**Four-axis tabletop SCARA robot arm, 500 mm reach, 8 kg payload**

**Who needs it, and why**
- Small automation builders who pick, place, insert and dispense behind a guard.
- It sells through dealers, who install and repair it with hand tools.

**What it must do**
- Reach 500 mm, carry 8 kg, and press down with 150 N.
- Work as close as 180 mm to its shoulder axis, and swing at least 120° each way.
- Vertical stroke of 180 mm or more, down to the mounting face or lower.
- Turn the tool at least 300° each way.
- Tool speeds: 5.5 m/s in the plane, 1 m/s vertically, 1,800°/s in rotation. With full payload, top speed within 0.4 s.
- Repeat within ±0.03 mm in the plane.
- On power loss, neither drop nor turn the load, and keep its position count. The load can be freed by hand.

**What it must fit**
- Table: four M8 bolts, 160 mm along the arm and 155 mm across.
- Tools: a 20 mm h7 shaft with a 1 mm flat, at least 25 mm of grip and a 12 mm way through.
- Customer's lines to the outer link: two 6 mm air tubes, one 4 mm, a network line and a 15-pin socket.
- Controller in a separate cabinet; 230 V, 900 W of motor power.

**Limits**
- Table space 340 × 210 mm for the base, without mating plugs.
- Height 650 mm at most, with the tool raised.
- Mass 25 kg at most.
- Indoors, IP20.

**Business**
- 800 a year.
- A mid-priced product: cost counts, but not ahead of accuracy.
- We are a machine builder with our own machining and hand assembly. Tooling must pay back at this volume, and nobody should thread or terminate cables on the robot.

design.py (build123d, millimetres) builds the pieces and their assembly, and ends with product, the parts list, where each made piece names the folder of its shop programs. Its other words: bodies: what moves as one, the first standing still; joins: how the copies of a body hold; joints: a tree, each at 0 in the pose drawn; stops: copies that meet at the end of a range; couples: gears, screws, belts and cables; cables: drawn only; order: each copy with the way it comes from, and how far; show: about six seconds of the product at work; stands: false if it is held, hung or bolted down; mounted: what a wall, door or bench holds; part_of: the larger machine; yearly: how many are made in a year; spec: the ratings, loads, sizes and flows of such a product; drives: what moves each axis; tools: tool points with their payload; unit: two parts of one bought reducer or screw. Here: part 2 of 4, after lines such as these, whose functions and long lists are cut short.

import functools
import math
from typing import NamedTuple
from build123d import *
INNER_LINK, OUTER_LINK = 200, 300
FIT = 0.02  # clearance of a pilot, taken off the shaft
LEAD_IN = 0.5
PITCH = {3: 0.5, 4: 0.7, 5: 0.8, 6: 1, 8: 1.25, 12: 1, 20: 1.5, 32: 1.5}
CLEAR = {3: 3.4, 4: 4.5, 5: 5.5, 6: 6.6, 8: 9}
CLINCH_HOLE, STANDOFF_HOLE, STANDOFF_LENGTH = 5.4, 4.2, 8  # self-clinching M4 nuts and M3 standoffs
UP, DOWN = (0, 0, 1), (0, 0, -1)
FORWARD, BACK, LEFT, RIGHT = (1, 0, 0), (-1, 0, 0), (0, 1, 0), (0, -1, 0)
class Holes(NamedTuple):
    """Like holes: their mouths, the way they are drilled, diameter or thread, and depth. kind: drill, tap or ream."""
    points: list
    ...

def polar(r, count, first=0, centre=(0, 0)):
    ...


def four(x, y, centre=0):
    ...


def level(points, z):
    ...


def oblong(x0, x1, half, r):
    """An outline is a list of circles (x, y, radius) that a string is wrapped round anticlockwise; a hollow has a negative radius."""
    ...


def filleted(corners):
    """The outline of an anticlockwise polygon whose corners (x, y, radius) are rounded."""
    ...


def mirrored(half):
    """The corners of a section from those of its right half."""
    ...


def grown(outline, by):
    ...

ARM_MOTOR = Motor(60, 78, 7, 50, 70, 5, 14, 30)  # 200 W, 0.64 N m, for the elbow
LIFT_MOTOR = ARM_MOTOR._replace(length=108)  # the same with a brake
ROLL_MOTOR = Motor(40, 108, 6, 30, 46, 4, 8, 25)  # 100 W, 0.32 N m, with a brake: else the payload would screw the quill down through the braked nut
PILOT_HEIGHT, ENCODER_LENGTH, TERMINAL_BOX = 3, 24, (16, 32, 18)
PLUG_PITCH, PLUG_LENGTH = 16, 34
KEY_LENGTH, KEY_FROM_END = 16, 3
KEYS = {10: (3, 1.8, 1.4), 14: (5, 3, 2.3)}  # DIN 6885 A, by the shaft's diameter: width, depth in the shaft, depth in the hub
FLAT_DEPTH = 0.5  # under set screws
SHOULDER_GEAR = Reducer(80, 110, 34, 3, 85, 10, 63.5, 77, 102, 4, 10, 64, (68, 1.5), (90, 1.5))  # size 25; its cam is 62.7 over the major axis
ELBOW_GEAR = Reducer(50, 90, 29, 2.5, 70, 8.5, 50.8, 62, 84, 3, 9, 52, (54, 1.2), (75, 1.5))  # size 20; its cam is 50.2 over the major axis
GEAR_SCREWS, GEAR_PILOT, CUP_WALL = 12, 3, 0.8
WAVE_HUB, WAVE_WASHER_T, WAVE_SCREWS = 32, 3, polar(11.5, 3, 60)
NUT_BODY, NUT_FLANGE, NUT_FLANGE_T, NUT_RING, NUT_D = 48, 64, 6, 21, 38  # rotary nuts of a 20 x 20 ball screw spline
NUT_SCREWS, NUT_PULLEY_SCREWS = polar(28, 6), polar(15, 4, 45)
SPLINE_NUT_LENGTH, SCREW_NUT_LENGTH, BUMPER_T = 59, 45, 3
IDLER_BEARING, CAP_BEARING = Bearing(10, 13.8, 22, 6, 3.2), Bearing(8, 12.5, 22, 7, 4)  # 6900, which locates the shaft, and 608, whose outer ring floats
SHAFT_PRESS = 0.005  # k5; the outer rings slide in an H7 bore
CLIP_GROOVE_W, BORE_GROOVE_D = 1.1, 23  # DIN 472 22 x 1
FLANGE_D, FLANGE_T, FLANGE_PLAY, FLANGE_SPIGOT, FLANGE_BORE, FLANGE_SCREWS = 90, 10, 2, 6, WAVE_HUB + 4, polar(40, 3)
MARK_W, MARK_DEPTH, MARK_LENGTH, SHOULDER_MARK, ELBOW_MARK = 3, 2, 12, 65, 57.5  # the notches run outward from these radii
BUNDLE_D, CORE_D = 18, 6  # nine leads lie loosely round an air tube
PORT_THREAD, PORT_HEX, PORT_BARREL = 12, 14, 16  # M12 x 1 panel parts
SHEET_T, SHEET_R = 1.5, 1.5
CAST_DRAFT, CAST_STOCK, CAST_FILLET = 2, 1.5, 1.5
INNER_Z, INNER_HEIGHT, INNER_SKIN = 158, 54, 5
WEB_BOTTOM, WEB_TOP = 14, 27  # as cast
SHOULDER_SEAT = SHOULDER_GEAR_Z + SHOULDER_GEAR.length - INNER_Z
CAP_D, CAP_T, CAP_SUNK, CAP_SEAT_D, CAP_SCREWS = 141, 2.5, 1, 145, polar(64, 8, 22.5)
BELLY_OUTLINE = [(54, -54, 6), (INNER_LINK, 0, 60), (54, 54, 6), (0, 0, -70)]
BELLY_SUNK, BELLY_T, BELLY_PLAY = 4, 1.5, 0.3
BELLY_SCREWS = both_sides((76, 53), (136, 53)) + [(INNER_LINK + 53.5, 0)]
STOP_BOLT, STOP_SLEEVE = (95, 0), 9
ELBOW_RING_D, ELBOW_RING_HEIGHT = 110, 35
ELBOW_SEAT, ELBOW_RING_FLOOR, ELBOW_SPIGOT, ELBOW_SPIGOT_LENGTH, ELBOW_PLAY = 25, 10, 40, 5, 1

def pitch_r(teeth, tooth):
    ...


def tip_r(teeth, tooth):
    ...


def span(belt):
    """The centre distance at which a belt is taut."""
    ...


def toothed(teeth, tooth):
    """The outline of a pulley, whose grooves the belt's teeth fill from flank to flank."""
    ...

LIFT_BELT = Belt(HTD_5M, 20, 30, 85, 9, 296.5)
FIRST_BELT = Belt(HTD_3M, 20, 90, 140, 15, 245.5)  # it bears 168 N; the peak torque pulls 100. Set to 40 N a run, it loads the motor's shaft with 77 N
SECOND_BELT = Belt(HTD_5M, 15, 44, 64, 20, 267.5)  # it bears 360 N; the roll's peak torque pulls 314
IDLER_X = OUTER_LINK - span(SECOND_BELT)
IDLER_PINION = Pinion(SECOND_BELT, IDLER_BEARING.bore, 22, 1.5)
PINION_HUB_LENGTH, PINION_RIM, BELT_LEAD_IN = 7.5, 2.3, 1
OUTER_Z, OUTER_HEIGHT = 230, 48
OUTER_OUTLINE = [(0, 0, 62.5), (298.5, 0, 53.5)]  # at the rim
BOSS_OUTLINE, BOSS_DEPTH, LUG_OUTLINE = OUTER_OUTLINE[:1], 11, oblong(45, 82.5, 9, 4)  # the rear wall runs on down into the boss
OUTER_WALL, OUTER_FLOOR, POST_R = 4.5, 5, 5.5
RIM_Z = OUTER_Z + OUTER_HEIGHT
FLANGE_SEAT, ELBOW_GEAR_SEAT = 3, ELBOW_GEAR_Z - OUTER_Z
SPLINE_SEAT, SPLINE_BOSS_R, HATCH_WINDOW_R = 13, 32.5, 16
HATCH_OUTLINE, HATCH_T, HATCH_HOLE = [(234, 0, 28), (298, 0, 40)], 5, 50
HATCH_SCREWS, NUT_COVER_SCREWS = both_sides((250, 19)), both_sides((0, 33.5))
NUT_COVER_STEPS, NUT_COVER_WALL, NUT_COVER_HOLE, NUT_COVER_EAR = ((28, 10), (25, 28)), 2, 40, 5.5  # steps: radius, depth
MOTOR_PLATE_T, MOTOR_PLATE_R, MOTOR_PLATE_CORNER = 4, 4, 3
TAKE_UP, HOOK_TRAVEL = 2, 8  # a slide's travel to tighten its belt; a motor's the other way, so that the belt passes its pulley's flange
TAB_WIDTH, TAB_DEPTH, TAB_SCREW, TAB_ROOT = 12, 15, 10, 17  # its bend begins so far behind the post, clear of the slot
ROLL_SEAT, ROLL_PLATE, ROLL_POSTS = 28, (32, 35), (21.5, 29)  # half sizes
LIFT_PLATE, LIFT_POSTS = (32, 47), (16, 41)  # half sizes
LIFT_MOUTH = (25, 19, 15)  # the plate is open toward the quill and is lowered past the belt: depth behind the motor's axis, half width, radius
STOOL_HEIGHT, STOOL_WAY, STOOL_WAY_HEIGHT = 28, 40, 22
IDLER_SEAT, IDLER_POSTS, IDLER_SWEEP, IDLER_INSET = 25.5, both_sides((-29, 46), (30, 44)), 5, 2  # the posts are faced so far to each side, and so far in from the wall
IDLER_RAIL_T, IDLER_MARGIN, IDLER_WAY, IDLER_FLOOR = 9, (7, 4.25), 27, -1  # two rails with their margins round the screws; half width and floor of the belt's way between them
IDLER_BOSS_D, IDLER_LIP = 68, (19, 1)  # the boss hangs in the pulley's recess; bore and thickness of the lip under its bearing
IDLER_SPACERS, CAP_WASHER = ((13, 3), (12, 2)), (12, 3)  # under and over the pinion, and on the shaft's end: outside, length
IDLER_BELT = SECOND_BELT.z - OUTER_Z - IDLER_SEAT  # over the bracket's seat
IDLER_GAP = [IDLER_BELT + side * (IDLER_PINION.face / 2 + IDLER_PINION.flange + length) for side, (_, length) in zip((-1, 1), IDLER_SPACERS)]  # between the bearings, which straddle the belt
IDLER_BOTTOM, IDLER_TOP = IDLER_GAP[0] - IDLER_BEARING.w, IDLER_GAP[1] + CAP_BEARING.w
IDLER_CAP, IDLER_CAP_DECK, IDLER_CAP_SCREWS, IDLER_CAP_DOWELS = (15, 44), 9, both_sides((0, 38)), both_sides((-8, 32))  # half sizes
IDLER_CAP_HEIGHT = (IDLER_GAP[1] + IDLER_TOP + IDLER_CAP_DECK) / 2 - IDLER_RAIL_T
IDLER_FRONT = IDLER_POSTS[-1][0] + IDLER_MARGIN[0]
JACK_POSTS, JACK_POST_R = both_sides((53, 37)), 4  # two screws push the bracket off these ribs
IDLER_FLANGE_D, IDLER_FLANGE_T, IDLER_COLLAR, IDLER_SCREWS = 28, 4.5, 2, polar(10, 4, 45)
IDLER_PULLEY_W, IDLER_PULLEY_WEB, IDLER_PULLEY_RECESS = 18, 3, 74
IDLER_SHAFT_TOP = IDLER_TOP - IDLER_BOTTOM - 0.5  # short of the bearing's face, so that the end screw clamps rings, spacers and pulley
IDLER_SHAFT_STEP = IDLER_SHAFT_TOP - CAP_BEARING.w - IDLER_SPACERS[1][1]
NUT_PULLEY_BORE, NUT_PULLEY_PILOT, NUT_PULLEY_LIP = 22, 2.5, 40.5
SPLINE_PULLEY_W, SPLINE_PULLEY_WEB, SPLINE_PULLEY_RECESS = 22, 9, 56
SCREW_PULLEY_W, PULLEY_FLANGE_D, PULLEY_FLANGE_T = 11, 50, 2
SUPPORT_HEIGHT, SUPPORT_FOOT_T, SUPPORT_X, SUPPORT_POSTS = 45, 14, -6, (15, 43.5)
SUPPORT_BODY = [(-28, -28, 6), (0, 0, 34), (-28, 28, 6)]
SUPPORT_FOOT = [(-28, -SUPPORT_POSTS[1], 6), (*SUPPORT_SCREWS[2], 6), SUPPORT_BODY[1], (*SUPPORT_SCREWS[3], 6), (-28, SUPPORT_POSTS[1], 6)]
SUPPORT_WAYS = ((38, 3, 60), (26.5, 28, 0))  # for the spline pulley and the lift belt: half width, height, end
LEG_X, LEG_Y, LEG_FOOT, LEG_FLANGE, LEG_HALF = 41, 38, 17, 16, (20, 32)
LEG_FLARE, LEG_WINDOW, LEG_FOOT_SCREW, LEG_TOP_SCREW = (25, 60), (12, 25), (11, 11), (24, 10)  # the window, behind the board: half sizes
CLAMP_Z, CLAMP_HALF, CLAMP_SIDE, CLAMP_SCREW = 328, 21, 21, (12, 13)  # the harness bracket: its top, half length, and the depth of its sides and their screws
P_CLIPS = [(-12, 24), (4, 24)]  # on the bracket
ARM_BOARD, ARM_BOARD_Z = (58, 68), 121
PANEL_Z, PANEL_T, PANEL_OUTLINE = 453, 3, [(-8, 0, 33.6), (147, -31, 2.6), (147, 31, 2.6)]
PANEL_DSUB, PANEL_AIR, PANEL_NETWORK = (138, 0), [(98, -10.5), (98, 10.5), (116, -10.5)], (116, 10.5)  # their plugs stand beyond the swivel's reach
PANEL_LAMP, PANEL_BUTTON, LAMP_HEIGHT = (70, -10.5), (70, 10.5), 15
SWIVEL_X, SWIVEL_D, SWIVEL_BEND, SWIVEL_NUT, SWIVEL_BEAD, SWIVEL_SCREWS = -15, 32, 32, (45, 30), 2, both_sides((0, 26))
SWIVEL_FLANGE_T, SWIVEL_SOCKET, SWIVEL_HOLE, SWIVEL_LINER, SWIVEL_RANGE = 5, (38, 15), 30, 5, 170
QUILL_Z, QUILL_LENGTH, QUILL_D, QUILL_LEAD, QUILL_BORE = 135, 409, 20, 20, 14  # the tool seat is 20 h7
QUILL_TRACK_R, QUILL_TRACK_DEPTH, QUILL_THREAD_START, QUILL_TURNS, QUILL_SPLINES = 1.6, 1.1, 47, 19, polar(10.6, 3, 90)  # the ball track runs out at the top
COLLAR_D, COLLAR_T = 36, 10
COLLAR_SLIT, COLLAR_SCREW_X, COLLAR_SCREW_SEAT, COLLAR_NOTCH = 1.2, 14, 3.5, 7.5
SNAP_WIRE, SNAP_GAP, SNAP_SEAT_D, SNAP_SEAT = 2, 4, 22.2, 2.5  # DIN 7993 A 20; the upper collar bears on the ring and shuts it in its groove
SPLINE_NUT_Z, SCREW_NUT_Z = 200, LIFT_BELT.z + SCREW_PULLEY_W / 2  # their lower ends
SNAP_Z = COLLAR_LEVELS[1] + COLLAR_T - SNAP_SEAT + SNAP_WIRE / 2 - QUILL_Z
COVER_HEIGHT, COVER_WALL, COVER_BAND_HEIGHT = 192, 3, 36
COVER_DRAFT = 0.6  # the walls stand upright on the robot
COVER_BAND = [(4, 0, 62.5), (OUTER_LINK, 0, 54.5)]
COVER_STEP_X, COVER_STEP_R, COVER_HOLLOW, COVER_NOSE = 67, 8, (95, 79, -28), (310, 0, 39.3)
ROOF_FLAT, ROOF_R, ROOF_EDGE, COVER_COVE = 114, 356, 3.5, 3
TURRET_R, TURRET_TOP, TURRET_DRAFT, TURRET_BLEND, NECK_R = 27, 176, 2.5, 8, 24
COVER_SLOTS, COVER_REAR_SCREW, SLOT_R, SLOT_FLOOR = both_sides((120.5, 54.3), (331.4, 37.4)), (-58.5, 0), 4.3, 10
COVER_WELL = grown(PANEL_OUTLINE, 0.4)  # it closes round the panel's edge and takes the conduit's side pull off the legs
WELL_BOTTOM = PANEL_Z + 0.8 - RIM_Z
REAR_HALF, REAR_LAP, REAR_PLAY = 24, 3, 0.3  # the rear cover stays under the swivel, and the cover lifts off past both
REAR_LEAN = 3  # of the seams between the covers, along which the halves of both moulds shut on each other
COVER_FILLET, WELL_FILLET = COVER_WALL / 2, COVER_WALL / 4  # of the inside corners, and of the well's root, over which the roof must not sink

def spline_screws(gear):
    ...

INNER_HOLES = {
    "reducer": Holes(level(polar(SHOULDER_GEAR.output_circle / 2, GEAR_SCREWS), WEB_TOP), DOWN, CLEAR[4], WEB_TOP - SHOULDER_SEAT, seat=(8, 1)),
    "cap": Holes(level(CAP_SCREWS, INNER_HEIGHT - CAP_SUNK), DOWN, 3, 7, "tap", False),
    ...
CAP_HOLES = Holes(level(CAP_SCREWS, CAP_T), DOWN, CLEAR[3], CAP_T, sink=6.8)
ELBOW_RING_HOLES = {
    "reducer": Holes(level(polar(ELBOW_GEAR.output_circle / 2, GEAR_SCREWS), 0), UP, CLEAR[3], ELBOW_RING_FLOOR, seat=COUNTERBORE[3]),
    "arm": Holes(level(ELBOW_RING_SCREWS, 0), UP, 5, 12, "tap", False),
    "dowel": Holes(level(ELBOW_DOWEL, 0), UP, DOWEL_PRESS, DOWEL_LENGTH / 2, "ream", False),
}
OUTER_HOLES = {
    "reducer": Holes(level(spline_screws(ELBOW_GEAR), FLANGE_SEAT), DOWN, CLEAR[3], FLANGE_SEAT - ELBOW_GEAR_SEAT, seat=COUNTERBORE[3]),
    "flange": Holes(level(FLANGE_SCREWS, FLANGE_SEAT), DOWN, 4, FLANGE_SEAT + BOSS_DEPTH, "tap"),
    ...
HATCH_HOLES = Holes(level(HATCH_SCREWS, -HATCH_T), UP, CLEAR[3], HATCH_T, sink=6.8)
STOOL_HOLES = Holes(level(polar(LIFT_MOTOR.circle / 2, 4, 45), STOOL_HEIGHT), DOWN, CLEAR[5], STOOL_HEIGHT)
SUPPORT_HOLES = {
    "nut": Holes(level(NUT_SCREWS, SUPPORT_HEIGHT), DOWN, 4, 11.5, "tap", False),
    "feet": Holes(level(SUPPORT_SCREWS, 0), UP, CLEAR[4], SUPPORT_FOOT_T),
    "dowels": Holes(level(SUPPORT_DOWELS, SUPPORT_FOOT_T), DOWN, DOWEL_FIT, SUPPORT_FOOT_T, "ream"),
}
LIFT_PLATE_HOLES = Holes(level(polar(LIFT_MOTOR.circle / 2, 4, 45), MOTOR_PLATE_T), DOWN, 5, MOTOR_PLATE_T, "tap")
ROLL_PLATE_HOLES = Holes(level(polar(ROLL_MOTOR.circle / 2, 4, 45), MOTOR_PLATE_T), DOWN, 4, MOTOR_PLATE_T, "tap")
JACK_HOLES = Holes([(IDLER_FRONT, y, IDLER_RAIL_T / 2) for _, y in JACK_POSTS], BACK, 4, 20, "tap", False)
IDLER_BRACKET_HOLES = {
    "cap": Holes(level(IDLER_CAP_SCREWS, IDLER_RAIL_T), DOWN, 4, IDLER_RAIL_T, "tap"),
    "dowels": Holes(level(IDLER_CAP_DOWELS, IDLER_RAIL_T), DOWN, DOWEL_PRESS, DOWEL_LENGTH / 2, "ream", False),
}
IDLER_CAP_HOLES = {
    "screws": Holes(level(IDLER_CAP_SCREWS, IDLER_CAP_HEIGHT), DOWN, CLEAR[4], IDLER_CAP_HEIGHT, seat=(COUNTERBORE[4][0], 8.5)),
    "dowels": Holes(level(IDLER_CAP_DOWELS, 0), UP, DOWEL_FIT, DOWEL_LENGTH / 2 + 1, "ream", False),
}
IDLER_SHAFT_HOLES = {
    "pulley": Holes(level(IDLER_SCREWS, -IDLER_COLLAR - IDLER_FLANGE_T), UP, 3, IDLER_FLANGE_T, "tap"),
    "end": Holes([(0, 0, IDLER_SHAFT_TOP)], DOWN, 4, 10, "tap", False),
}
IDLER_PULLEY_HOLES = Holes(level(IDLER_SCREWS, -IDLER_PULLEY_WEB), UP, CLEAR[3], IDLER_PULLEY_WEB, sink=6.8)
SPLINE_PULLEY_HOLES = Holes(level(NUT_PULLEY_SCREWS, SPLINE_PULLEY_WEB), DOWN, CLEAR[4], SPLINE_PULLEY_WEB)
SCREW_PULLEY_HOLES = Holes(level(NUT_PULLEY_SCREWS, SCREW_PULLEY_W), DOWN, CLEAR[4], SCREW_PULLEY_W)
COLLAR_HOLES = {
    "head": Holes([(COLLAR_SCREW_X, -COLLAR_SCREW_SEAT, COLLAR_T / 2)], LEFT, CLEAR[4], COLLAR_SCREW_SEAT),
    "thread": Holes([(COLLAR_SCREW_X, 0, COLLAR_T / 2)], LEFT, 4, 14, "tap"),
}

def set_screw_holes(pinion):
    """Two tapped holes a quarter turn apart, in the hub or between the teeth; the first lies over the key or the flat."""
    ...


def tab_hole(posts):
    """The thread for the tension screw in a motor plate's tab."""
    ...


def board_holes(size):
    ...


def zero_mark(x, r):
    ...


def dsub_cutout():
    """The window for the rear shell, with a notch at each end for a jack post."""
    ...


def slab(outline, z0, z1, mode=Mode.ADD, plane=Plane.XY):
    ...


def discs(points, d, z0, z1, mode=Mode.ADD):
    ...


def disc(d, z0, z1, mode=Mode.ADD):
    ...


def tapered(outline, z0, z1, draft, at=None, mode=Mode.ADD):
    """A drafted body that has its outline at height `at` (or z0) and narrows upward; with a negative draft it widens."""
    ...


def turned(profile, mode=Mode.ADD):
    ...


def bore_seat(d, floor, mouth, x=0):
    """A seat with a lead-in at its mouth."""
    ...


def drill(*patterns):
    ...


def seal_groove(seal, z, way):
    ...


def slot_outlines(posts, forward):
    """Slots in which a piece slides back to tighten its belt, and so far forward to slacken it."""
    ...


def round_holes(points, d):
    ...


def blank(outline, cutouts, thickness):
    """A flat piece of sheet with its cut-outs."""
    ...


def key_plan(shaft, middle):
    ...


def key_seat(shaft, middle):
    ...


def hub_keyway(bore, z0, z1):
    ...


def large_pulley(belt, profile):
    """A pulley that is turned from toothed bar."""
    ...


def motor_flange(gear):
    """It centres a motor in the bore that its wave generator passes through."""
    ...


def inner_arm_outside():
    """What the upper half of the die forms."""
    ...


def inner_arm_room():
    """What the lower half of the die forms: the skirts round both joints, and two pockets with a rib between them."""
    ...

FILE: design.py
def make_inner_arm():
    with BuildPart() as arm:
        add(inner_arm_outside())
        add(inner_arm_room(), mode=Mode.SUBTRACT)
        split(bisect_by=Plane.XY, keep=Keep.TOP)
        slab(grown(BELLY_OUTLINE, BELLY_PLAY), 0, BELLY_SUNK, Mode.SUBTRACT)
        bore_seat(SHOULDER_GEAR.outside, SHOULDER_SEAT, WEB_BOTTOM)
        disc(CAP_SEAT_D, INNER_HEIGHT - CAP_SUNK, INNER_HEIGHT, Mode.SUBTRACT)
        bore_seat(ELBOW_RING_D + ELBOW_PLAY, ELBOW_SEAT, INNER_HEIGHT, INNER_LINK)
        bore_seat(ELBOW_SPIGOT, WEB_BOTTOM, ELBOW_SEAT, INNER_LINK)
        slab(zero_mark(0, SHOULDER_MARK), 0, MARK_DEPTH, Mode.SUBTRACT)
        slab(zero_mark(INNER_LINK, ELBOW_MARK), INNER_HEIGHT - MARK_DEPTH, INNER_HEIGHT, Mode.SUBTRACT)
        drill(*INNER_HOLES.values())
    return arm.part


def make_shoulder_cap():
    with BuildPart() as cap:
        disc(CAP_D, 0, CAP_T)
        drill(CAP_HOLES)
    return cap.part


BELLY_CUTOUTS = round_holes(BELLY_SCREWS, CLEAR[3]) + round_holes([STOP_BOLT], CLEAR[8])


def make_belly_plate():
    with BuildPart() as plate:
        blank(BELLY_OUTLINE, BELLY_CUTOUTS, BELLY_T)
    return plate.part


def elbow_ring_profile():
    spigot, pilot, floor = (ELBOW_SPIGOT - FIT) / 2, ELBOW_GEAR.outside / 2, ELBOW_RING_FLOOR
    grease = ELBOW_GEAR.hat_seal[0] / 2 - 2
    return [(0, -ELBOW_SPIGOT_LENGTH), (spigot, -ELBOW_SPIGOT_LENGTH, 1), (spigot, 0), (ELBOW_RING_D / 2, 0, 1), (ELBOW_RING_D / 2, ELBOW_RING_HEIGHT, 1),
            (pilot + 1, ELBOW_RING_HEIGHT, LEAD_IN), (pilot + 1, floor + 7), (pilot, floor + 6), (pilot, floor), (grease, floor, LEAD_IN), (grease, floor - 4), (0, floor - 4)]


def make_elbow_ring():
    with BuildPart() as ring:
        turned(elbow_ring_profile())
        drill(*ELBOW_RING_HOLES.values())
    return ring.part


# ---------------------------------------------------------------- outer arm: made pieces
@functools.cache
def outer_arm_outside():
    """What the cavity of the die forms."""
    with BuildPart() as arm:
        tapered(OUTER_OUTLINE, 0, OUTER_HEIGHT + CAST_STOCK, -CAST_DRAFT, OUTER_HEIGHT)
        fillet(arm.edges().group_by(Axis.Z)[0], 2)
        tapered(BOSS_OUTLINE, -BOSS_DEPTH - CAST_STOCK, 3, -CAST_DRAFT, OUTER_HEIGHT)
        tapered(LUG_OUTLINE, -BOSS_DEPTH - CAST_STOCK, 1, -CAST_DRAFT, -BOSS_DEPTH)
    return arm.part


def cast_post(outline, floor, top, at):
    """A drafted post on a pad, with a fillet round its root."""
    with BuildPart() as post:
        tapered(outline, floor, top, CAST_DRAFT, at)
        slab(grown(outline, 5), floor - 1, floor)
        fillet(post.faces().filter_by(Plane.XY).filter_by_position(Axis.Z, floor - 0.01, floor + 0.01)[0].inner_wires()[0].edges(), CAST_FILLET)
    return post.part


@functools.cache
def outer_arm_room():
    """What the core of the die forms: the tray round its posts, and three openings in the floor, whose pins end flat on the cavity."""
    top, wall = OUTER_HEIGHT + CAST_STOCK + 1, OUTER_OUTLINE[0][2]

    def post(outline, seat):
        add(cast_post(outline, OUTER_FLOOR - 0.05, top if seat == OUTER_HEIGHT else seat + CAST_STOCK, seat), mode=Mode.SUBTRACT)

    with BuildPart() as room:
        tapered(grown(OUTER_OUTLINE, -OUTER_WALL), OUTER_FLOOR, top, -CAST_DRAFT, OUTER_HEIGHT)
        fillet(room.edges().group_by(Axis.Z)[0], 3)
        for x, y, seat in [p for name in ("idler", "lift plate", "legs", "earth") for p in OUTER_HOLES[name].points]:
            post([(x, y, POST_R), (x, math.copysign(wall, y), POST_R / 2)], seat)
        (rear, y, _), (front, _, _) = OUTER_HOLES["support"].points[1::2]
        for side in (1, -1):
            post([(rear, side * y, POST_R), (front, side * y, POST_R), (front, side * wall, POST_R / 2), (rear, side * wall, POST_R / 2)][::side], OUTER_HEIGHT)
        for x, jack_y in JACK_POSTS:
            post([(IDLER_X + x, jack_y, JACK_POST_R), (rear + JACK_POST_R, math.copysign(y + 2, jack_y), JACK_POST_R)], OUTER_HEIGHT)
        for name in ("roll plate", "cover"):
            for x, y, seat in OUTER_HOLES[name].points:
                post([(x, y, POST_R)], seat)
        post([(OUTER_LINK, 0, SPLINE_BOSS_R)], SPLINE_SEAT)
        for x, y, _ in OUTER_HOLES["nut cover"].points:
            post([(x, y, POST_R), (x, math.copysign(SUPPORT_POSTS[1], y), POST_R)], SPLINE_SEAT)
        for x, r, end in ((0, ELBOW_GEAR.entry / 2 - CAST_STOCK, -BOSS_DEPTH - CAST_STOCK), (OUTER_LINK, NUT_BODY / 2 - CAST_STOCK, 0), (HATCH_OUTLINE[0][0], HATCH_WINDOW_R, 0)):
            tapered([(x, 0, r)], end, SPLINE_SEAT + CAST_STOCK + 1, -CAST_DRAFT, OUTER_FLOOR)
    return room.part


POST_FACE_D = 2 * POST_R + 3  # the cutter that faces the low posts
IDLER_FACES = [[(x + side * IDLER_SWEEP, y - math.copysign(IDLER_INSET, y), POST_FACE_D / 2) for side in (-1, 1)] for x, y, _ in OUTER_HOLES["idler"].points]


def make_outer_arm():
    with BuildPart() as arm:
        add(outer_arm_outside())
        add(outer_arm_room(), mode=Mode.SUBTRACT)
        split(bisect_by=Plane.XY.offset(OUTER_HEIGHT), keep=Keep.BOTTOM)
        split(bisect_by=Plane.XY.offset(-BOSS_DEPTH), keep=Keep.TOP)
        disc(FLANGE_D + FLANGE_PLAY, FLANGE_SEAT, OUTER_FLOOR, Mode.SUBTRACT)
        bore_seat(ELBOW_GEAR.entry, -BOSS_DEPTH, FLANGE_SEAT)
        bore_seat(ELBOW_GEAR.spline_outside, ELBOW_GEAR_SEAT, -BOSS_DEPTH)
        slab(zero_mark(0, ELBOW_MARK), -BOSS_DEPTH, MARK_DEPTH - BOSS_DEPTH, Mode.SUBTRACT)
        discs([(OUTER_LINK, 0)], NUT_FLANGE + 2, SPLINE_SEAT, SPLINE_SEAT + CAST_STOCK + 1, Mode.SUBTRACT)
        bore_seat(NUT_BODY, 0, SPLINE_SEAT, OUTER_LINK)
        for x, y, seat in OUTER_HOLES["roll plate"].points:
            discs([(x, y)], POST_FACE_D, seat, seat + CAST_STOCK + 1, Mode.SUBTRACT)
        for outline in IDLER_FACES:
            slab(outline, IDLER_SEAT, IDLER_SEAT + CAST_STOCK + 1, Mode.SUBTRACT)
        drill(*OUTER_HOLES.values())
    return arm.part


def make_motor_flange():  # the elbow's motor lies above the grease, on flange sealant
    with BuildPart() as flange:
        motor_flange(ELBOW_GEAR)
    return flange.part


HATCH_CUTOUTS = round_holes([(OUTER_LINK, 0)], HATCH_HOLE)
HATCH_EAR_HOLES = Holes([(x, y, -HATCH_T) for x, y, _ in OUTER_HOLES["nut cover"].points], UP, CLEAR[3], HATCH_T)


def make_hatch():
    with BuildPart() as hatch:
        slab(HATCH_OUTLINE, -HATCH_T, 0)
        slab(HATCH_CUTOUTS[0], -HATCH_T, 0, Mode.SUBTRACT)
        drill(HATCH_HOLES, HATCH_EAR_HOLES)
    return hatch.part


def nut_cover_body(inset):
    """The stepped cup under the nose, or with an inset the room in it."""
    (wide, step), (narrow, depth) = NUT_COVER_STEPS
    with BuildPart() as cup:
        tapered([(0, 0, wide - inset)], inset - step, inset, -1, 0)
        tapered([(0, 0, narrow - inset)], inset - depth, inset - step, -1)
        fillet(cup.edges().group_by(Axis.Z)[0], 0.6 if inset else 1.5)
        if inset:
            tapered([(0, 0, NUT_COVER_HOLE / 2)], -depth - 1, inset - depth, -2, -depth)
        else:
            (x0, y0), (x1, y1) = NUT_COVER_SCREWS
            tapered([(x0, y0, NUT_COVER_EAR), (0, 0, wide + 0.5), (x1, y1, NUT_COVER_EAR), (0, 0, wide + 0.5)], -NUT_COVER_WALL, 0, -1, 0)
            discs(NUT_COVER_SCREWS, CLEAR[3], -NUT_COVER_WALL, 0, Mode.SUBTRACT)
    return cup.part


def make_nut_cover():
    with BuildPart() as cover:
        add(nut_cover_body(0))
        add(nut_cover_body(NUT_COVER_WALL), mode=Mode.SUBTRACT)
    return cover.part


LIFT_PLATE_CUTOUTS = slot_outlines(four(*LIFT_POSTS), HOOK_TRAVEL)
ROLL_PLATE_CUTOUTS = slot_outlines(four(*ROLL_POSTS), 2 * TAKE_UP) + round_holes([(0, 0)], ROLL_MOTOR.pilot + 0.2)


def plate_corners(size, mouth):
    """The corners of a motor plate, from its rear round its front."""
    (x, y), corner = size, MOTOR_PLATE_CORNER
    half = [(-x, -y, corner), (x, -y, corner)] + ([(x, -mouth[1], corner), (-mouth[0], -mouth[1], mouth[2])] if mouth else [])
    return half + [(u, -v, r) for u, v, r in half[:0:-1]]


def motor_plate(size, posts, cutouts, tapped, mouth=None):
    """A sliding plate with a tab bent down at its rear, for the screw that tensions the belt."""
    (x, y), t, r = size, MOTOR_PLATE_T, MOTOR_PLATE_R
    rear = -posts[0] - TAB_ROOT - r - t
    tab = filleted([(rear, -TAB_DEPTH, 0), (rear + t, -TAB_DEPTH, 0), (rear + t, 0, r), (-x, 0, 0), (-x, t, 0), (rear, t, r + t)])
    with BuildPart() as plate:
        blank(filleted(plate_corners(size, mouth) + [(-x, y, 0)]), cutouts, t)
        slab(tab, -y, TAB_WIDTH - y, plane=Plane.XZ)
        drill(tapped, tab_hole(posts))
    return plate.part


def make_lift_plate():
    return motor_plate(LIFT_PLATE, LIFT_POSTS, LIFT_PLATE_CUTOUTS, LIFT_PLATE_HOLES, LIFT_MOUTH)


def make_roll_plate():
    return motor_plate(ROLL_PLATE, ROLL_POSTS, ROLL_PLATE_CUTOUTS, ROLL_PLATE_HOLES)


STOOL_OUTLINE = oblong(-LIFT_MOTOR.frame / 2, LIFT_MOTOR.frame / 2, LIFT_MOTOR.frame / 2, 4)


def make_motor_stool():
    with BuildPart() as stool:
        slab(STOOL_OUTLINE, 0, STOOL_HEIGHT)
        bore_seat(LIFT_MOTOR.pilot, 0, STOOL_HEIGHT)
        slab(oblong(-LIFT_MOTOR.frame, LIFT_MOTOR.frame, STOOL_WAY / 2, 0), 0, STOOL_WAY_HEIGHT, Mode.SUBTRACT)
        drill(STOOL_HOLES)
    return stool.part


def belt_way(half, end):
    return [(-60, 0, half), (end, 0, half)]


def make_nut_support():
    with BuildPart() as support:
        slab(SUPPORT_FOOT, 0, SUPPORT_FOOT_T)
        slab(SUPPORT_BODY, 0, SUPPORT_HEIGHT)
        for half, height, end in SUPPORT_WAYS:
            slab(belt_way(half, end), 0, height, Mode.SUBTRACT)
        bore_seat(NUT_BODY, 0, SUPPORT_HEIGHT)
        drill(*SUPPORT_HOLES.values())
    return support.part


IDLER_OUTLINE = filleted([(x + math.copysign(IDLER_MARGIN[0], x), y + math.copysign(IDLER_MARGIN[1], y), 3) for x, y in IDLER_POSTS[::2] + IDLER_POSTS[::-2]])
IDLER_CAP_OUTLINE = oblong(-IDLER_CAP[0], *IDLER_CAP, 3)
IDLER_UNDERSIDE = IDLER_BOTTOM - IDLER_LIP[1]


def make_idler_bracket():  # two rails beside the second belt, and between them a boss for the bearing under it
    with BuildPart() as bracket:
        blank(IDLER_OUTLINE, slot_outlines(IDLER_POSTS, TAKE_UP), IDLER_RAIL_T)
        disc(IDLER_BOSS_D, IDLER_UNDERSIDE, 0)
        slab(belt_way(IDLER_WAY, IDLER_FRONT), IDLER_FLOOR, IDLER_RAIL_T, Mode.SUBTRACT)
        bore_seat(IDLER_BEARING.d, IDLER_BOTTOM, IDLER_FLOOR)
        disc(IDLER_LIP[0], IDLER_UNDERSIDE, IDLER_BOTTOM, Mode.SUBTRACT)
        disc(BORE_GROOVE_D, IDLER_GAP[0], IDLER_GAP[0] + CLIP_GROOVE_W, Mode.SUBTRACT)
        drill(JACK_HOLES, *IDLER_BRACKET_HOLES.values())
    return bracket.part


def make_idler_cap():  # it bridges the second belt, and slides off the upper bearing for a change of that belt
    deck = IDLER_CAP_HEIGHT - IDLER_CAP_DECK
    with BuildPart() as cap:
        slab(IDLER_CAP_OUTLINE, 0, IDLER_CAP_HEIGHT)
        slab(belt_way(IDLER_WAY, IDLER_FRONT), 0, deck, Mode.SUBTRACT)
        bore_seat(CAP_BEARING.d, IDLER_CAP_HEIGHT, deck)
        drill(*IDLER_CAP_HOLES.values())
    return cap.part


IDLER_KEY = IDLER_BELT - IDLER_BOTTOM
IDLER_SEATS = [(IDLER_BEARING.bore + SHAFT_PRESS, 0, IDLER_BEARING.w), (CAP_BEARING.bore + SHAFT_PRESS, IDLER_SHAFT_STEP, IDLER_SHAFT_TOP)]  # of the bearings: diameter, from, to


def idler_shaft_profile(stock=0):
    """It is stepped, so that the pinion slides on and no bearing is pressed across another seat; stock: left on the seats for grinding."""
    slip, under, collar = (IDLER_PINION.bore - FIT) / 2, -IDLER_COLLAR - IDLER_FLANGE_T, IDLER_SPACERS[0][0] / 2
    lower, upper = (d / 2 + stock for d, _, _ in IDLER_SEATS)
    return [(0, under - IDLER_PULLEY_WEB), (slip, under - IDLER_PULLEY_WEB, LEAD_IN), (slip, under), (IDLER_FLANGE_D / 2, under, 0.3), (IDLER_FLANGE_D / 2, -IDLER_COLLAR, 0.3),
            (collar, -IDLER_COLLAR), (collar, 0), (lower, 0), (lower, IDLER_BEARING.w), (slip, IDLER_BEARING.w + LEAD_IN), (slip, IDLER_SHAFT_STEP, 0.3),
            (upper, IDLER_SHAFT_STEP), (upper, IDLER_SHAFT_TOP, LEAD_IN), (0, IDLER_SHAFT_TOP)]


def make_idler_shaft():
    with BuildPart() as shaft:
        turned(idler_shaft_profile())
        key_seat(IDLER_PINION.bore, IDLER_KEY)
        drill(*IDLER_SHAFT_HOLES.values())
    return shaft.part


def idler_pulley_profile():
    tip, top, bore = tip_r(FIRST_BELT.large, FIRST_BELT.tooth), IDLER_PULLEY_W - IDLER_PULLEY_WEB, IDLER_PINION.bore / 2
    return [(bore, -IDLER_PULLEY_WEB, 0.3), (tip, -IDLER_PULLEY_WEB, BELT_LEAD_IN), (tip, top, LEAD_IN), (IDLER_PULLEY_RECESS / 2, top, LEAD_IN),
            (IDLER_PULLEY_RECESS / 2, 0), (bore, 0, LEAD_IN)]

def make_idler_pulley():
    with BuildPart() as pulley:
        large_pulley(FIRST_BELT, idler_pulley_profile())
        drill(IDLER_PULLEY_HOLES)
    return pulley.part


def nut_pilot():
    """The start of a nut pulley's profile: the recess that centres it on its nut."""
    return [(NUT_PULLEY_BORE / 2, 0, 0.3), (NUT_D / 2, 0), (NUT_D / 2, -NUT_PULLEY_PILOT, 0.3)]


def spline_pulley_profile():
    tip, top, recess = tip_r(SECOND_BELT.large, SECOND_BELT.tooth), SPLINE_PULLEY_W - NUT_PULLEY_PILOT, SPLINE_PULLEY_RECESS / 2
    return nut_pilot() + [(tip, -NUT_PULLEY_PILOT, LEAD_IN), (tip, top, BELT_LEAD_IN), (recess, top, LEAD_IN), (recess, SPLINE_PULLEY_WEB), (NUT_PULLEY_BORE / 2, SPLINE_PULLEY_WEB, 0.3)]


def make_spline_pulley():
    with BuildPart() as pulley:
        large_pulley(SECOND_BELT, spline_pulley_profile())
        drill(SPLINE_PULLEY_HOLES)
    return pulley.part


def screw_pulley_profile():
    tip, lip = tip_r(LIFT_BELT.large, LIFT_BELT.tooth), NUT_PULLEY_LIP / 2
    return nut_pilot() + [(lip, -NUT_PULLEY_PILOT, 0.3), (lip, 0), (tip, 0, LEAD_IN), (tip, SCREW_PULLEY_W, BELT_LEAD_IN), (NUT_PULLEY_BORE / 2, SCREW_PULLEY_W, 0.3)]


def make_screw_pulley():
    with BuildPart() as pulley:
        large_pulley(LIFT_BELT, screw_pulley_profile())
        drill(SCREW_PULLEY_HOLES)
    return pulley.part


PULLEY_FLANGE_OUTLINE = [(0, 0, PULLEY_FLANGE_D / 2)]
PULLEY_FLANGE_CUTOUTS = round_holes([(0, 0)], NUT_PULLEY_BORE) + round_holes(NUT_PULLEY_SCREWS, CLEAR[4])


def make_pulley_flange():  # under the screw pulley, where it keeps the belt on while the nut support is fitted
    with BuildPart() as flange:
        blank(PULLEY_FLANGE_OUTLINE, PULLEY_FLANGE_CUTOUTS, PULLEY_FLANGE_T)
    return flange.part


def stop_collar_profile():
    bore, seat = QUILL_D / 2, COLLAR_T - SNAP_SEAT
    return [(bore, 0, LEAD_IN), (COLLAR_D / 2, 0, LEAD_IN), (COLLAR_D / 2, COLLAR_T, LEAD_IN), (SNAP_SEAT_D / 2, COLLAR_T, 0.3), (SNAP_SEAT_D / 2, seat), (bore, seat)]


def make_stop_collar():
    with BuildPart() as collar:
        turned(stop_collar_profile())
        slab(oblong(0, COLLAR_D, COLLAR_SLIT / 2, 0), 0, COLLAR_T, Mode.SUBTRACT)
        slab([(x, COLLAR_T / 2, COLLAR_NOTCH / 2) for x in (COLLAR_SCREW_X, COLLAR_D)], COLLAR_SCREW_SEAT, COLLAR_D, Mode.SUBTRACT, Plane.XZ)
        drill(*COLLAR_HOLES.values())
    return collar.part


LEG_HEIGHT = PANEL_Z - RIM_Z
LEG_STANDOFFS = [(x, ARM_BOARD_Z + z) for x, z in board_holes(ARM_BOARD)]
LEG_CLAMP_SCREWS = [(side * CLAMP_SCREW[0], CLAMP_Z - CLAMP_SCREW[1] - RIM_Z) for side in (-1, 1)]
LEG_WINDOWS = [[(x, ARM_BOARD_Z + z, r) for x, z, r in oblong(-LEG_WINDOW[0], *LEG_WINDOW, 5)]]


def make_panel_leg():  # one of two, which carry the user panel over the elbow motor
    t, r, (narrow, wide) = SHEET_T, SHEET_R, LEG_HALF
    section = [(-LEG_FOOT, 0, 0), (0, 0, r + t), (0, LEG_HEIGHT - t, r), (LEG_FLANGE, LEG_HEIGHT - t, 0), (LEG_FLANGE, LEG_HEIGHT, 0), (-t, LEG_HEIGHT, r + t), (-t, t, r), (-LEG_FOOT, t, 0)]
    side = mirrored([(narrow, 0, 0), (narrow, LEG_FLARE[0], 0), (wide, LEG_FLARE[1], 0), (wide, LEG_HEIGHT, 0)])
    with BuildPart() as leg:
        slab(filleted(section), -wide, wide, plane=Plane.YZ)
        slab(side, -LEG_FLANGE, LEG_FOOT, Mode.INTERSECT, Plane.XZ)
        for cutout in LEG_WINDOWS + round_holes(LEG_STANDOFFS, STANDOFF_HOLE) + round_holes(LEG_CLAMP_SCREWS, CLEAR[4]):
            slab(cutout, 0, t, Mode.SUBTRACT, Plane.XZ)
        discs([(s * LEG_FOOT_SCREW[0], -LEG_FOOT_SCREW[1]) for s in (-1, 1)], CLEAR[4], 0, t, Mode.SUBTRACT)
        discs([(s * LEG_TOP_SCREW[0], LEG_TOP_SCREW[1]) for s in (-1, 1)], CLINCH_HOLE, LEG_HEIGHT - t, LEG_HEIGHT, Mode.SUBTRACT)
    return leg.part


P_CLIP_T, P_CLIP_W, P_CLIP_WIDE, P_CLIP_LINER, P_CLIP_PLAY = 0.8, 12, 14.4, 1.5, 0.2  # band, its width and that over the rubber, rubber, gap of the legs
P_CLIP_SCREW, P_CLIP_HOLE, P_CLIP_END, P_CLIP_BEND, P_CLIP_RUN, P_CLIP_ARC = 15, 5.3, 21, 1.5, 7.5, 297  # from the bundle's axis; the rubber's straight run and its arc
P_CLIP_AXIS = BUNDLE_D / 2 + P_CLIP_LINER + P_CLIP_T
P_CLIP_SCREWS = [(x, y - P_CLIP_SCREW) for x, y in P_CLIPS]
CLAMP_CORNER = 3


def make_harness_bracket():  # it ties the legs together, and carries the clips at the end of the harness's loop
    t, r, y = SHEET_T, SHEET_R, LEG_Y
    section = mirrored([(y - t, -t, r), (y - t, -CLAMP_SIDE, 0), (y, -CLAMP_SIDE, 0), (y, 0, r + t)])
    with BuildPart() as bracket:
        slab(filleted(section), -CLAMP_HALF, CLAMP_HALF, plane=Plane.YZ)
        fillet(bracket.edges().filter_by(Axis.Y).group_by(Axis.Z)[0], CLAMP_CORNER)
        discs(P_CLIP_SCREWS, CLINCH_HOLE, -t, 0, Mode.SUBTRACT)
        for hole in round_holes([(side * CLAMP_SCREW[0], -CLAMP_SCREW[1]) for side in (-1, 1)], CLINCH_HOLE):
            slab(hole, -y, y, Mode.SUBTRACT, Plane.XZ)
    return bracket.part


PANEL_SCREWS = four(LEG_TOP_SCREW[0], LEG_Y - LEG_TOP_SCREW[1], LEG_X)
PANEL_SWIVEL_NUTS = [(SWIVEL_X + x, y) for x, y in SWIVEL_SCREWS]
PANEL_PORTS = PANEL_AIR + [PANEL_NETWORK, PANEL_LAMP, PANEL_BUTTON]
PANEL_CUTOUTS = (round_holes(PANEL_SCREWS, CLEAR[4]) + round_holes(PANEL_SWIVEL_NUTS, CLINCH_HOLE) + round_holes([(SWIVEL_X, 0)], SWIVEL_HOLE)
                 + round_holes(PANEL_PORTS, PORT_THREAD + 0.3) + [[(PANEL_DSUB[0] - y, x, r) for x, y, r in dsub_cutout()]])


def make_user_panel():
    with BuildPart() as panel:
        blank(PANEL_OUTLINE, PANEL_CUTOUTS, PANEL_T)
    return panel.part


# ---------------------------------------------------------------- cover
def cover_plan():
    """The hood's outline: it follows the band's sides from the rear, then steps in and runs to a narrower nose."""
    (rear_x, _, rear_r), (nose_x, _, nose_r) = COVER_BAND
    slope = (rear_r - nose_r) / (nose_x - rear_x)
    step_y = (rear_r - COVER_STEP_R - (COVER_STEP_X - rear_x) * slope) / math.sqrt(1 - slope ** 2)
    x, y, r = COVER_HOLLOW
    return [COVER_BAND[0], (COVER_STEP_X, -step_y, COVER_STEP_R), (x, -y, r), COVER_NOSE, (x, y, r), (COVER_STEP_X, step_y, COVER_STEP_R)]


def cover_hood(inset):
    """The hood with its falling roof and its turret, `inset` under the surface."""
    top, r, low = COVER_HEIGHT - inset, ROOF_R - inset, -1 if inset else 0
    fall = math.radians(50)
    nose = (ROOF_FLAT + r * math.sin(fall), top - r * (1 - math.cos(fall)))
    with BuildPart() as hood:
        tapered(grown(cover_plan(), -inset), low, top + 1, COVER_DRAFT, 0)
        with BuildSketch(Plane.XZ):
            with BuildLine():
                Polyline(nose, (nose[0], -5), (-80, -5), (-80, top), (ROOF_FLAT, top))
                TangentArc((ROOF_FLAT, top), nose, tangent=(1, 0))
            make_face()
        extrude(amount=80, both=True, mode=Mode.INTERSECT)
        fillet([e for e in hood.edges() if e.bounding_box().min.Z > COVER_BAND_HEIGHT], max(ROOF_EDGE - inset, 1))
        tapered([(OUTER_LINK, 0, TURRET_R - inset)], COVER_HEIGHT / 2, TURRET_TOP - inset, TURRET_DRAFT, TURRET_TOP)
        foot = [e for e in hood.edges().filter_by(GeomType.BSPLINE) if all(math.hypot(p.X - OUTER_LINK, p.Y) < TURRET_R + 5 for p in e.positions([0, 0.3, 0.6]))]
        fillet(foot, TURRET_BLEND + inset)
        tapered([(OUTER_LINK, 0, NECK_R - inset)], TURRET_TOP - inset, COVER_HEIGHT, 1, COVER_HEIGHT)
    return hood.part


def slot_plan(x, y, r):
    """A screw's slot, open to the outside of the band."""
    out = Vector(max(x - OUTER_LINK, 0), y).normalized() * 12
    return [(x, y, r), (x + out.X, y + out.Y, r)]


@functools.cache
def cover_outside():
    """What the cavity of the mould forms."""
    with BuildPart() as cover:
        add(cover_hood(0))
        slab(oblong(-100, 400, 100, 0), 0, COVER_BAND_HEIGHT)
        ledge = cover.edges().filter_by_position(Axis.Z, COVER_BAND_HEIGHT, COVER_BAND_HEIGHT)
        fillet([e for e in ledge if abs(e.center().Y) < 80 and -80 < e.center().X < 380], COVER_COVE)
        tapered(COVER_BAND, 0, COVER_HEIGHT + 1, COVER_DRAFT, mode=Mode.INTERSECT)
        for x, y in COVER_SLOTS:
            tapered(slot_plan(x, y, SLOT_R), SLOT_FLOOR, COVER_BAND_HEIGHT + COVER_COVE + 1, -COVER_DRAFT, mode=Mode.SUBTRACT)
            tapered([(x, y, CLEAR[4] / 2)], 0, SLOT_FLOOR, -COVER_DRAFT, mode=Mode.SUBTRACT)
        tapered(COVER_WELL, WELL_BOTTOM - 0.5, COVER_HEIGHT + 1, -2, WELL_BOTTOM, Mode.SUBTRACT)
    return cover.part


@functools.cache
def cover_hollow():
    """The room under both covers."""
    w = COVER_WALL
    bosses = [tapered(slot_plan(x, y, SLOT_R + w - 0.6), -2, COVER_BAND_HEIGHT, -COVER_DRAFT, SLOT_FLOOR, Mode.PRIVATE) for x, y in COVER_SLOTS]
    with BuildPart() as band:
        tapered(grown(COVER_BAND, -w), -1, COVER_BAND_HEIGHT - w, COVER_DRAFT, 0)
        add(bosses, mode=Mode.SUBTRACT)
        upright_corners = [e for e in band.edges(Select.NEW) if e.bounding_box().size.Z > w]
        fillet(upright_corners + band.edges().group_by(Axis.Z)[-1], COVER_FILLET)
    with BuildPart() as room:
        add(cover_hood(w))
        tapered(grown(COVER_WELL, w - 0.5), WELL_BOTTOM, COVER_HEIGHT, -2, mode=Mode.SUBTRACT)
        fillet(room.edges(Select.NEW), WELL_FILLET)
        add(band.part)
    return room.part


def rear_share(play):
    """The rear cover's share of the shell: a strip wider than the swivel's nut, whose edges run on under the cover's by half the wall."""
    inset = COVER_WALL / 2 - play

    def strip(half, mode):
        tapered(oblong(-80, SWIVEL_X, half + play, 1), -2, COVER_HEIGHT + 1, REAR_LEAN, COVER_HEIGHT, mode)

    with BuildPart() as share:
        tapered(grown(COVER_BAND[:1], -inset), -2, COVER_HEIGHT - inset, COVER_DRAFT, 0)
        fillet(share.edges().group_by(Axis.Z)[-1], ROOF_EDGE - inset)
        strip(REAR_HALF + REAR_LAP, Mode.INTERSECT)
        strip(REAR_HALF, Mode.ADD)
    return share.part


@functools.cache
def cover_room():
    """What the core of the mould forms; a tongue of it stands out through the gap for the rear cover."""
    with BuildPart() as room:
        add([cover_hollow(), rear_share(REAR_PLAY / 2)])
    return room.part


def make_cover():
    with BuildPart() as cover:
        add(cover_outside())
        add([cover_hollow(), rear_share(REAR_PLAY / 2)], mode=Mode.SUBTRACT)
    return cover.part


@functools.cache
def rear_cover_outside():
    """What the cavity of the mould forms."""
    with BuildPart() as cover:
        add(cover_outside())
        add(rear_share(-REAR_PLAY / 2), mode=Mode.INTERSECT)
        tapered([(*COVER_REAR_SCREW, SLOT_R)], SLOT_FLOOR, COVER_HEIGHT + 1, -COVER_DRAFT, mode=Mode.SUBTRACT)
        tapered([(*COVER_REAR_SCREW, SLOT_R - 0.1)], 0, SLOT_FLOOR, COVER_DRAFT)
        tapered([(*COVER_REAR_SCREW, CLEAR[4] / 2)], 0, SLOT_FLOOR, -COVER_DRAFT, mode=Mode.SUBTRACT)
    return cover.part


@functools.cache
def rear_cover_room():
    """What the core of the mould forms."""
    with BuildPart() as room:
        add(cover_hollow())
        add(rear_share(-REAR_PLAY / 2), mode=Mode.INTERSECT)
        tapered([(*COVER_REAR_SCREW, SLOT_R + COVER_WALL - 0.6)], -1, COVER_HEIGHT, -COVER_DRAFT, SLOT_FLOOR, Mode.SUBTRACT)
    return room.part


def make_rear_cover():
    with BuildPart() as cover:
        add(rear_cover_outside())
        add(rear_cover_room(), mode=Mode.SUBTRACT)
    return cover.part


# ---------------------------------------------------------------- bought: servo motors, shaft along +z from the flange's face
def thread(d, start, end, male=False):
    return {"male": male, "d": d, "pitch": PITCH[d], "from": list(start), "to": list(end)}


def threads_of(*patterns):
    return [thread(h.d, p, Vector(p) + Vector(h.way) * h.depth) for h in patterns for p in h.points]


def motor_sockets(motor):
    """The M12 sockets for power and encoder, in the box at the stator's rear."""
    proud, _, long = TERMINAL_BOX
    rear = ENCODER_LENGTH - motor.length + 4
    if motor.side_plugs:
        return Holes([(motor.frame / 2 + proud, side * PLUG_PITCH / 2, rear + long / 2) for side in (-1, 1)], BACK, PORT_THREAD, 10, "tap")
    return Holes([((motor.frame + proud) / 2, side * PLUG_PITCH / 2, rear) for side in (-1, 1)], UP, PORT_THREAD, 10, "tap")


def rotor_profile(motor, play):
    """Shaft, bearings and magnet drum; with play, the room that they turn in."""
    shaft, bearing, drum, rear = motor.shaft / 2 + play, 0.26 * motor.frame + play, 0.29 * motor.frame + 10 * play, ENCODER_LENGTH - motor.length
    return [(0, rear - 10 - play), (0.3 * motor.frame + play, rear - 10 - play), (0.3 * motor.frame + play, rear - 8 + play), (shaft / 2 + play, rear - 8 + play), (shaft / 2 + play, rear + 2 - play),
            (bearing, rear + 2 - play), (bearing, rear + 9 + play), (shaft, rear + 9 + play), (shaft, rear + 12 - 10 * play), (drum, rear + 12 - 10 * play), (drum, -14 + 10 * play), (shaft, -14 + 10 * play),
            (shaft, -11 - play), (bearing, -11 - play), (bearing, -3 + play), (shaft - FIT / 2, -3 + play), (shaft - FIT / 2, motor.shaft_length, LEAD_IN), (0, motor.shaft_length)]


def make_stator(motor):
    half, rear, (proud, wide, long) = motor.frame / 2, ENCODER_LENGTH - motor.length, TERMINAL_BOX
    corners = polar(motor.circle / 2, 4, 45)
    with BuildPart() as stator:
        slab(oblong(-half, half, half, 0.08 * motor.frame), rear, 0)
        for x, y in corners:
            slab([(x, y, motor.screw + 0.2), (1.3 * x, 1.3 * y, 2 * motor.screw)], rear, -motor.flange, Mode.SUBTRACT)
        discs(corners, CLEAR[motor.screw], -motor.flange, 0, Mode.SUBTRACT)
        turned([(0, 0), ((motor.pilot - FIT) / 2, 0), ((motor.pilot - FIT) / 2, PILOT_HEIGHT, LEAD_IN), (0, PILOT_HEIGHT)])
        slab(oblong(half, half + proud, wide / 2, 2), rear + 4, rear + 4 + long)
        drill(motor_sockets(motor))
        turned(rotor_profile(motor, 0.04), Mode.SUBTRACT)
    return stator.part


def make_encoder(motor):
    rear = ENCODER_LENGTH - motor.length
    with BuildPart() as encoder:
        disc(motor.frame - 4, -motor.length, rear)
        fillet(encoder.edges().group_by(Axis.Z)[0], 3)
        turned(rotor_profile(motor, 0.1), Mode.SUBTRACT)
    return encoder.part


def key_middle(motor):
    return motor.shaft_length - KEY_FROM_END - KEY_LENGTH / 2


def shaft_thread(motor):
    return Holes([(0, 0, motor.shaft_length)], DOWN, 5, 11, "tap")


def make_rotor(motor):
    with BuildPart() as rotor:
        turned(rotor_profile(motor, 0))
        if motor is ROLL_MOTOR:
            slab(oblong(motor.shaft / 2 - FLAT_DEPTH, motor.shaft, motor.shaft, 0), PILOT_HEIGHT + 2, motor.shaft_length, Mode.SUBTRACT)
        else:
            key_seat(motor.shaft, key_middle(motor))
            drill(shaft_thread(motor))
    return rotor.part


def make_key(shaft, middle):
    width, sunk, _ = KEYS[shaft]
    with BuildPart() as key:
        slab(key_plan(shaft, middle), shaft / 2 - sunk, shaft / 2 - sunk + width, plane=Plane.YZ)
    return key.part


def make_plug():
    with BuildPart() as plug:
        turned([(0, -8), (6, -8, LEAD_IN), (6, 0), (7.2, 0), (7.2, 11, LEAD_IN), (6, 11), (6, 25), (4, PLUG_LENGTH), (0, PLUG_LENGTH)])
    return plug.part


# ---------------------------------------------------------------- bought: strain wave reducers
def roller_race(gear, play):
    """The V that the crossed rollers run in, from below to above."""
    r, z, size = gear.spline_outside / 2, (gear.spline_width + gear.length - gear.hat_flange) / 2 + 1, 0.036 * gear.outside
    return [(r + play, z - size), (r + size + play, z), (r + play, z + size)]


def spline_threads(gear):
    return Holes(level(spline_screws(gear), 0), UP, gear.screw, 12, "tap")


def output_threads(gear):
    return Holes(level(polar(gear.output_circle / 2, GEAR_SCREWS), gear.length - gear.hat_flange), DOWN, gear.screw, 14, "tap")


def hub_threads(gear):
    return Holes(level(WAVE_SCREWS, gear.hub_end), DOWN, 3, 9, "tap")


def make_circular_spline(gear):
    """With the inner ring and the rollers of the output bearing. The fine teeth are drawn as smooth faces."""
    r, teeth, top = (gear.spline_outside - FIT) / 2, gear.teeth_d / 2 + 0.05, gear.length - gear.hat_flange - 1
    with BuildPart() as spline:
        turned([(teeth, 0), (r, 0, LEAD_IN), *roller_race(gear, -FIT / 2), (r, top), (teeth + 2, top), (teeth + 2, gear.spline_width), (teeth, gear.spline_width)])
        seal_groove(gear.spline_seal, 0, 1)
        drill(spline_threads(gear))
    return spline.part


def make_output_ring(gear):
    """The outer ring of the crossed roller bearing, with its lip seal."""
    bore, outside, low, top = gear.spline_outside / 2 + 0.04, (gear.outside - FIT) / 2, gear.spline_width + 2, gear.length - gear.hat_flange
    with BuildPart() as ring:
        turned([(bore, low + 0.5), (bore + 3, low + 0.5), (bore + 3, low), (outside, low, LEAD_IN), (outside, top), (bore, top), *roller_race(gear, 0.04)[::-1]])
        drill(output_threads(gear))
    return ring.part


def make_flexspline(gear):
    r, under, flange, outside = gear.teeth_d / 2, gear.length - gear.hat_flange, gear.hat_seal[0] / 2 - 1.5, (gear.outside - FIT) / 2
    with BuildPart() as hat:
        turned([(r - CUP_WALL, 0.5), (r, 0.5), (r, under, 1), (outside, under), (outside, gear.length, LEAD_IN), (flange, gear.length), (flange, under + CUP_WALL), (r - CUP_WALL, under + CUP_WALL, 1.5)])
        seal_groove(gear.hat_seal, gear.length, -1)
        discs(polar(gear.output_circle / 2, GEAR_SCREWS), CLEAR[gear.screw], under, gear.length, Mode.SUBTRACT)
    return hat.part


def make_wave_generator(gear):
    """The cam with its thin ball bearing; its ellipse of a few tenths is drawn round."""
    r, w, bore, hub, ball = gear.teeth_d / 2 - CUP_WALL - 0.05, gear.spline_width - 0.5, ARM_MOTOR.shaft / 2, WAVE_HUB / 2, 0.035 * gear.teeth_d
    track, low = r - 1.9 * ball, gear.hub_end - KEY_FROM_END - KEY_LENGTH - 1
    with BuildPart() as wave:
        turned([(bore, low, LEAD_IN), (hub, low), (hub, 0.5), (r, 0.5, LEAD_IN), (r, w, LEAD_IN), (track + 0.8 * ball, w), (track + 0.8 * ball, w / 2), (track - 0.8 * ball, w / 2),
                (track - 0.8 * ball, w), (hub, w), (hub, gear.hub_end), (bore, gear.hub_end)])
        with Locations(*level(polar(track, 23), w / 2 + 0.3 * ball)):
            Sphere(ball)
        hub_keyway(ARM_MOTOR.shaft, low, gear.hub_end)
        drill(hub_threads(gear))
    return wave.part


def make_o_ring(seal):
    with BuildPart() as ring:
        Torus((seal[0] + seal[1]) / 2, seal[1] / 2)
    return ring.part


# ---------------------------------------------------------------- bought: ball screw spline
def make_quill():
    centre = QUILL_D / 2 + QUILL_TRACK_R - QUILL_TRACK_DEPTH
    path = Edge.make_helix(QUILL_LEAD, QUILL_LEAD, centre)
    track = Solid.sweep(Face(Wire.make_circle(QUILL_TRACK_R, Plane(path @ 0, z_dir=path % 0))), path, is_frenet=True)
    with BuildPart() as quill:
        turned([(QUILL_BORE / 2, 0, LEAD_IN), ((QUILL_D - FIT) / 2, 0, LEAD_IN), ((QUILL_D - FIT) / 2, QUILL_LENGTH, LEAD_IN), (QUILL_BORE / 2, QUILL_LENGTH, LEAD_IN)])
        with Locations((0, 0, SNAP_Z)):
            Torus(QUILL_D / 2, SNAP_WIRE / 2 + 0.05, mode=Mode.SUBTRACT)
        for turn in range(QUILL_TURNS):
            add(Pos(0, 0, QUILL_THREAD_START + turn * QUILL_LEAD) * Rot(0, 0, 150) * track, mode=Mode.SUBTRACT, clean=False)
        discs(QUILL_SPLINES, 2.6, 0, QUILL_LENGTH, Mode.SUBTRACT)
        slab(oblong(-QUILL_D, 1 - QUILL_D / 2, QUILL_D, 0), 10, 20, Mode.SUBTRACT)  # the flat that clocks the tool
    return quill.part


def make_snap_ring():
    gap = math.degrees(2 * math.asin(SNAP_GAP / QUILL_D))
    with BuildPart() as ring:
        Torus(QUILL_D / 2, SNAP_WIRE / 2, major_angle=360 - gap, rotation=(0, 0, gap / 2))
    return ring.part


def nut_races(play):
    """The two rows of balls between a nut and its ring, from the ring's lower end up."""
    r = NUT_D / 2 + 1 + play
    return [p for z in (5, NUT_RING - 5) for p in ((r, z - 2), (r + 2, z), (r, z + 2))]


def make_nut_ring():  # the flange's seat is on z = 0
    low, body = NUT_FLANGE_T - NUT_RING, (NUT_BODY - FIT) / 2
    races = [(r, z + low) for r, z in nut_races(0.04)]
    with BuildPart() as ring:
        turned([(races[0][0], low), (body, low, LEAD_IN), (body, 0), (NUT_FLANGE / 2, 0), (NUT_FLANGE / 2, NUT_FLANGE_T, LEAD_IN), (races[0][0], NUT_FLANGE_T), *races[::-1]])
        discs(NUT_SCREWS, CLEAR[4], 0, NUT_FLANGE_T, Mode.SUBTRACT)
    return ring.part


SPLINE_NUT_THREADS = Holes(level(NUT_PULLEY_SCREWS, SPLINE_NUT_LENGTH), DOWN, 4, 9, "tap")
SCREW_NUT_THREADS = Holes(level(NUT_PULLEY_SCREWS, 0), UP, 4, 11, "tap")


def rotary_nut(length, ring_seat, threads):
    bore, r, low = QUILL_D / 2 + 0.03, (NUT_D - FIT) / 2, ring_seat + NUT_FLANGE_T - NUT_RING
    races = [(x, z + low) for x, z in nut_races(0)]
    turned([(bore, 0), (r, 0, LEAD_IN), (r, low), (races[0][0], low), *races, (races[0][0], low + NUT_RING), (r, low + NUT_RING), (r, length, LEAD_IN), (bore, length)])
    drill(threads)


def make_spline_nut():
    with BuildPart() as nut:
        rotary_nut(SPLINE_NUT_LENGTH, OUTER_Z + SPLINE_SEAT - SPLINE_NUT_Z, SPLINE_NUT_THREADS)
        discs(QUILL_SPLINES, 2.54, 4, SPLINE_NUT_LENGTH - 4)  # the rows of balls
    return nut.part


def make_screw_nut():
    with BuildPart() as nut:
        rotary_nut(SCREW_NUT_LENGTH, RIM_Z + SUPPORT_HEIGHT - SCREW_NUT_Z, SCREW_NUT_THREADS)
    return nut.part


def make_washer(bore, outside, thickness):
    with BuildPart() as washer:
        disc(outside, 0, thickness)
        disc(bore, 0, thickness, Mode.SUBTRACT)
    return washer.part


# ---------------------------------------------------------------- bought: belts, pulleys, bearings
def make_belt(belt):
    """In place: the small pulley is at the origin, the large one toward +x."""
    tooth, c = belt.tooth, span(belt)
    r1, r2 = pitch_r(belt.small, tooth), pitch_r(belt.large, tooth)
    a = math.asin((r2 - r1) / c)
    first, run, length = r1 * (math.pi / 2 - a), c * math.cos(a), belt.teeth * tooth.pitch

    def point(s, depth):
        s %= length
        side, s = (1, s) if s <= length / 2 else (-1, length - s)
        if s < first:
            return -(r1 - depth) * math.cos(s / r1), side * (r1 - depth) * math.sin(s / r1)
        if s < first + run:
            return (s - first) * math.cos(a) - (r1 - depth) * math.sin(a), side * ((s - first) * math.sin(a) + (r1 - depth) * math.cos(a))
        return c + (r2 - depth) * math.cos((length / 2 - s) / r2), side * (r2 - depth) * math.sin((length / 2 - s) / r2)

    root = tooth.r + tooth.mouth / 2
    circles = ((-root, 0, 0), (0, tooth.depth - tooth.r, FIT / 2 - tooth.r), (root, 0, 0))
    inside = [(*point(k * tooth.pitch + along, tooth.land + deep), r) for k in range(belt.teeth) for along, deep, r in circles]
    with BuildPart() as band:
        slab([(0, 0, r1 + tooth.back), (c, 0, r2 + tooth.back)], -belt.width / 2, belt.width / 2)
        slab(inside[::-1], -belt.width / 2, belt.width / 2, Mode.SUBTRACT)
    return band.part


def make_stock_pulley(pinion):
    """Flanged, with its hub, if any, above the teeth; the belt's middle is on z = 0."""
    belt, face, end = pinion.belt, pinion.face / 2, pinion.face / 2 + pinion.flange
    with BuildPart() as pulley:
        slab(toothed(belt.small, belt.tooth), -face, face)
        for side in (-1, 1):
            disc(2 * (tip_r(belt.small, belt.tooth) + PINION_RIM), side * face, side * end)
        if pinion.hub:
            disc(pinion.hub, end, end + PINION_HUB_LENGTH)
        Hole(pinion.bore / 2)
        if pinion.bore in KEYS:
            hub_keyway(pinion.bore, -end, end + PINION_HUB_LENGTH)
        drill(*set_screw_holes(pinion))
    return pulley.part
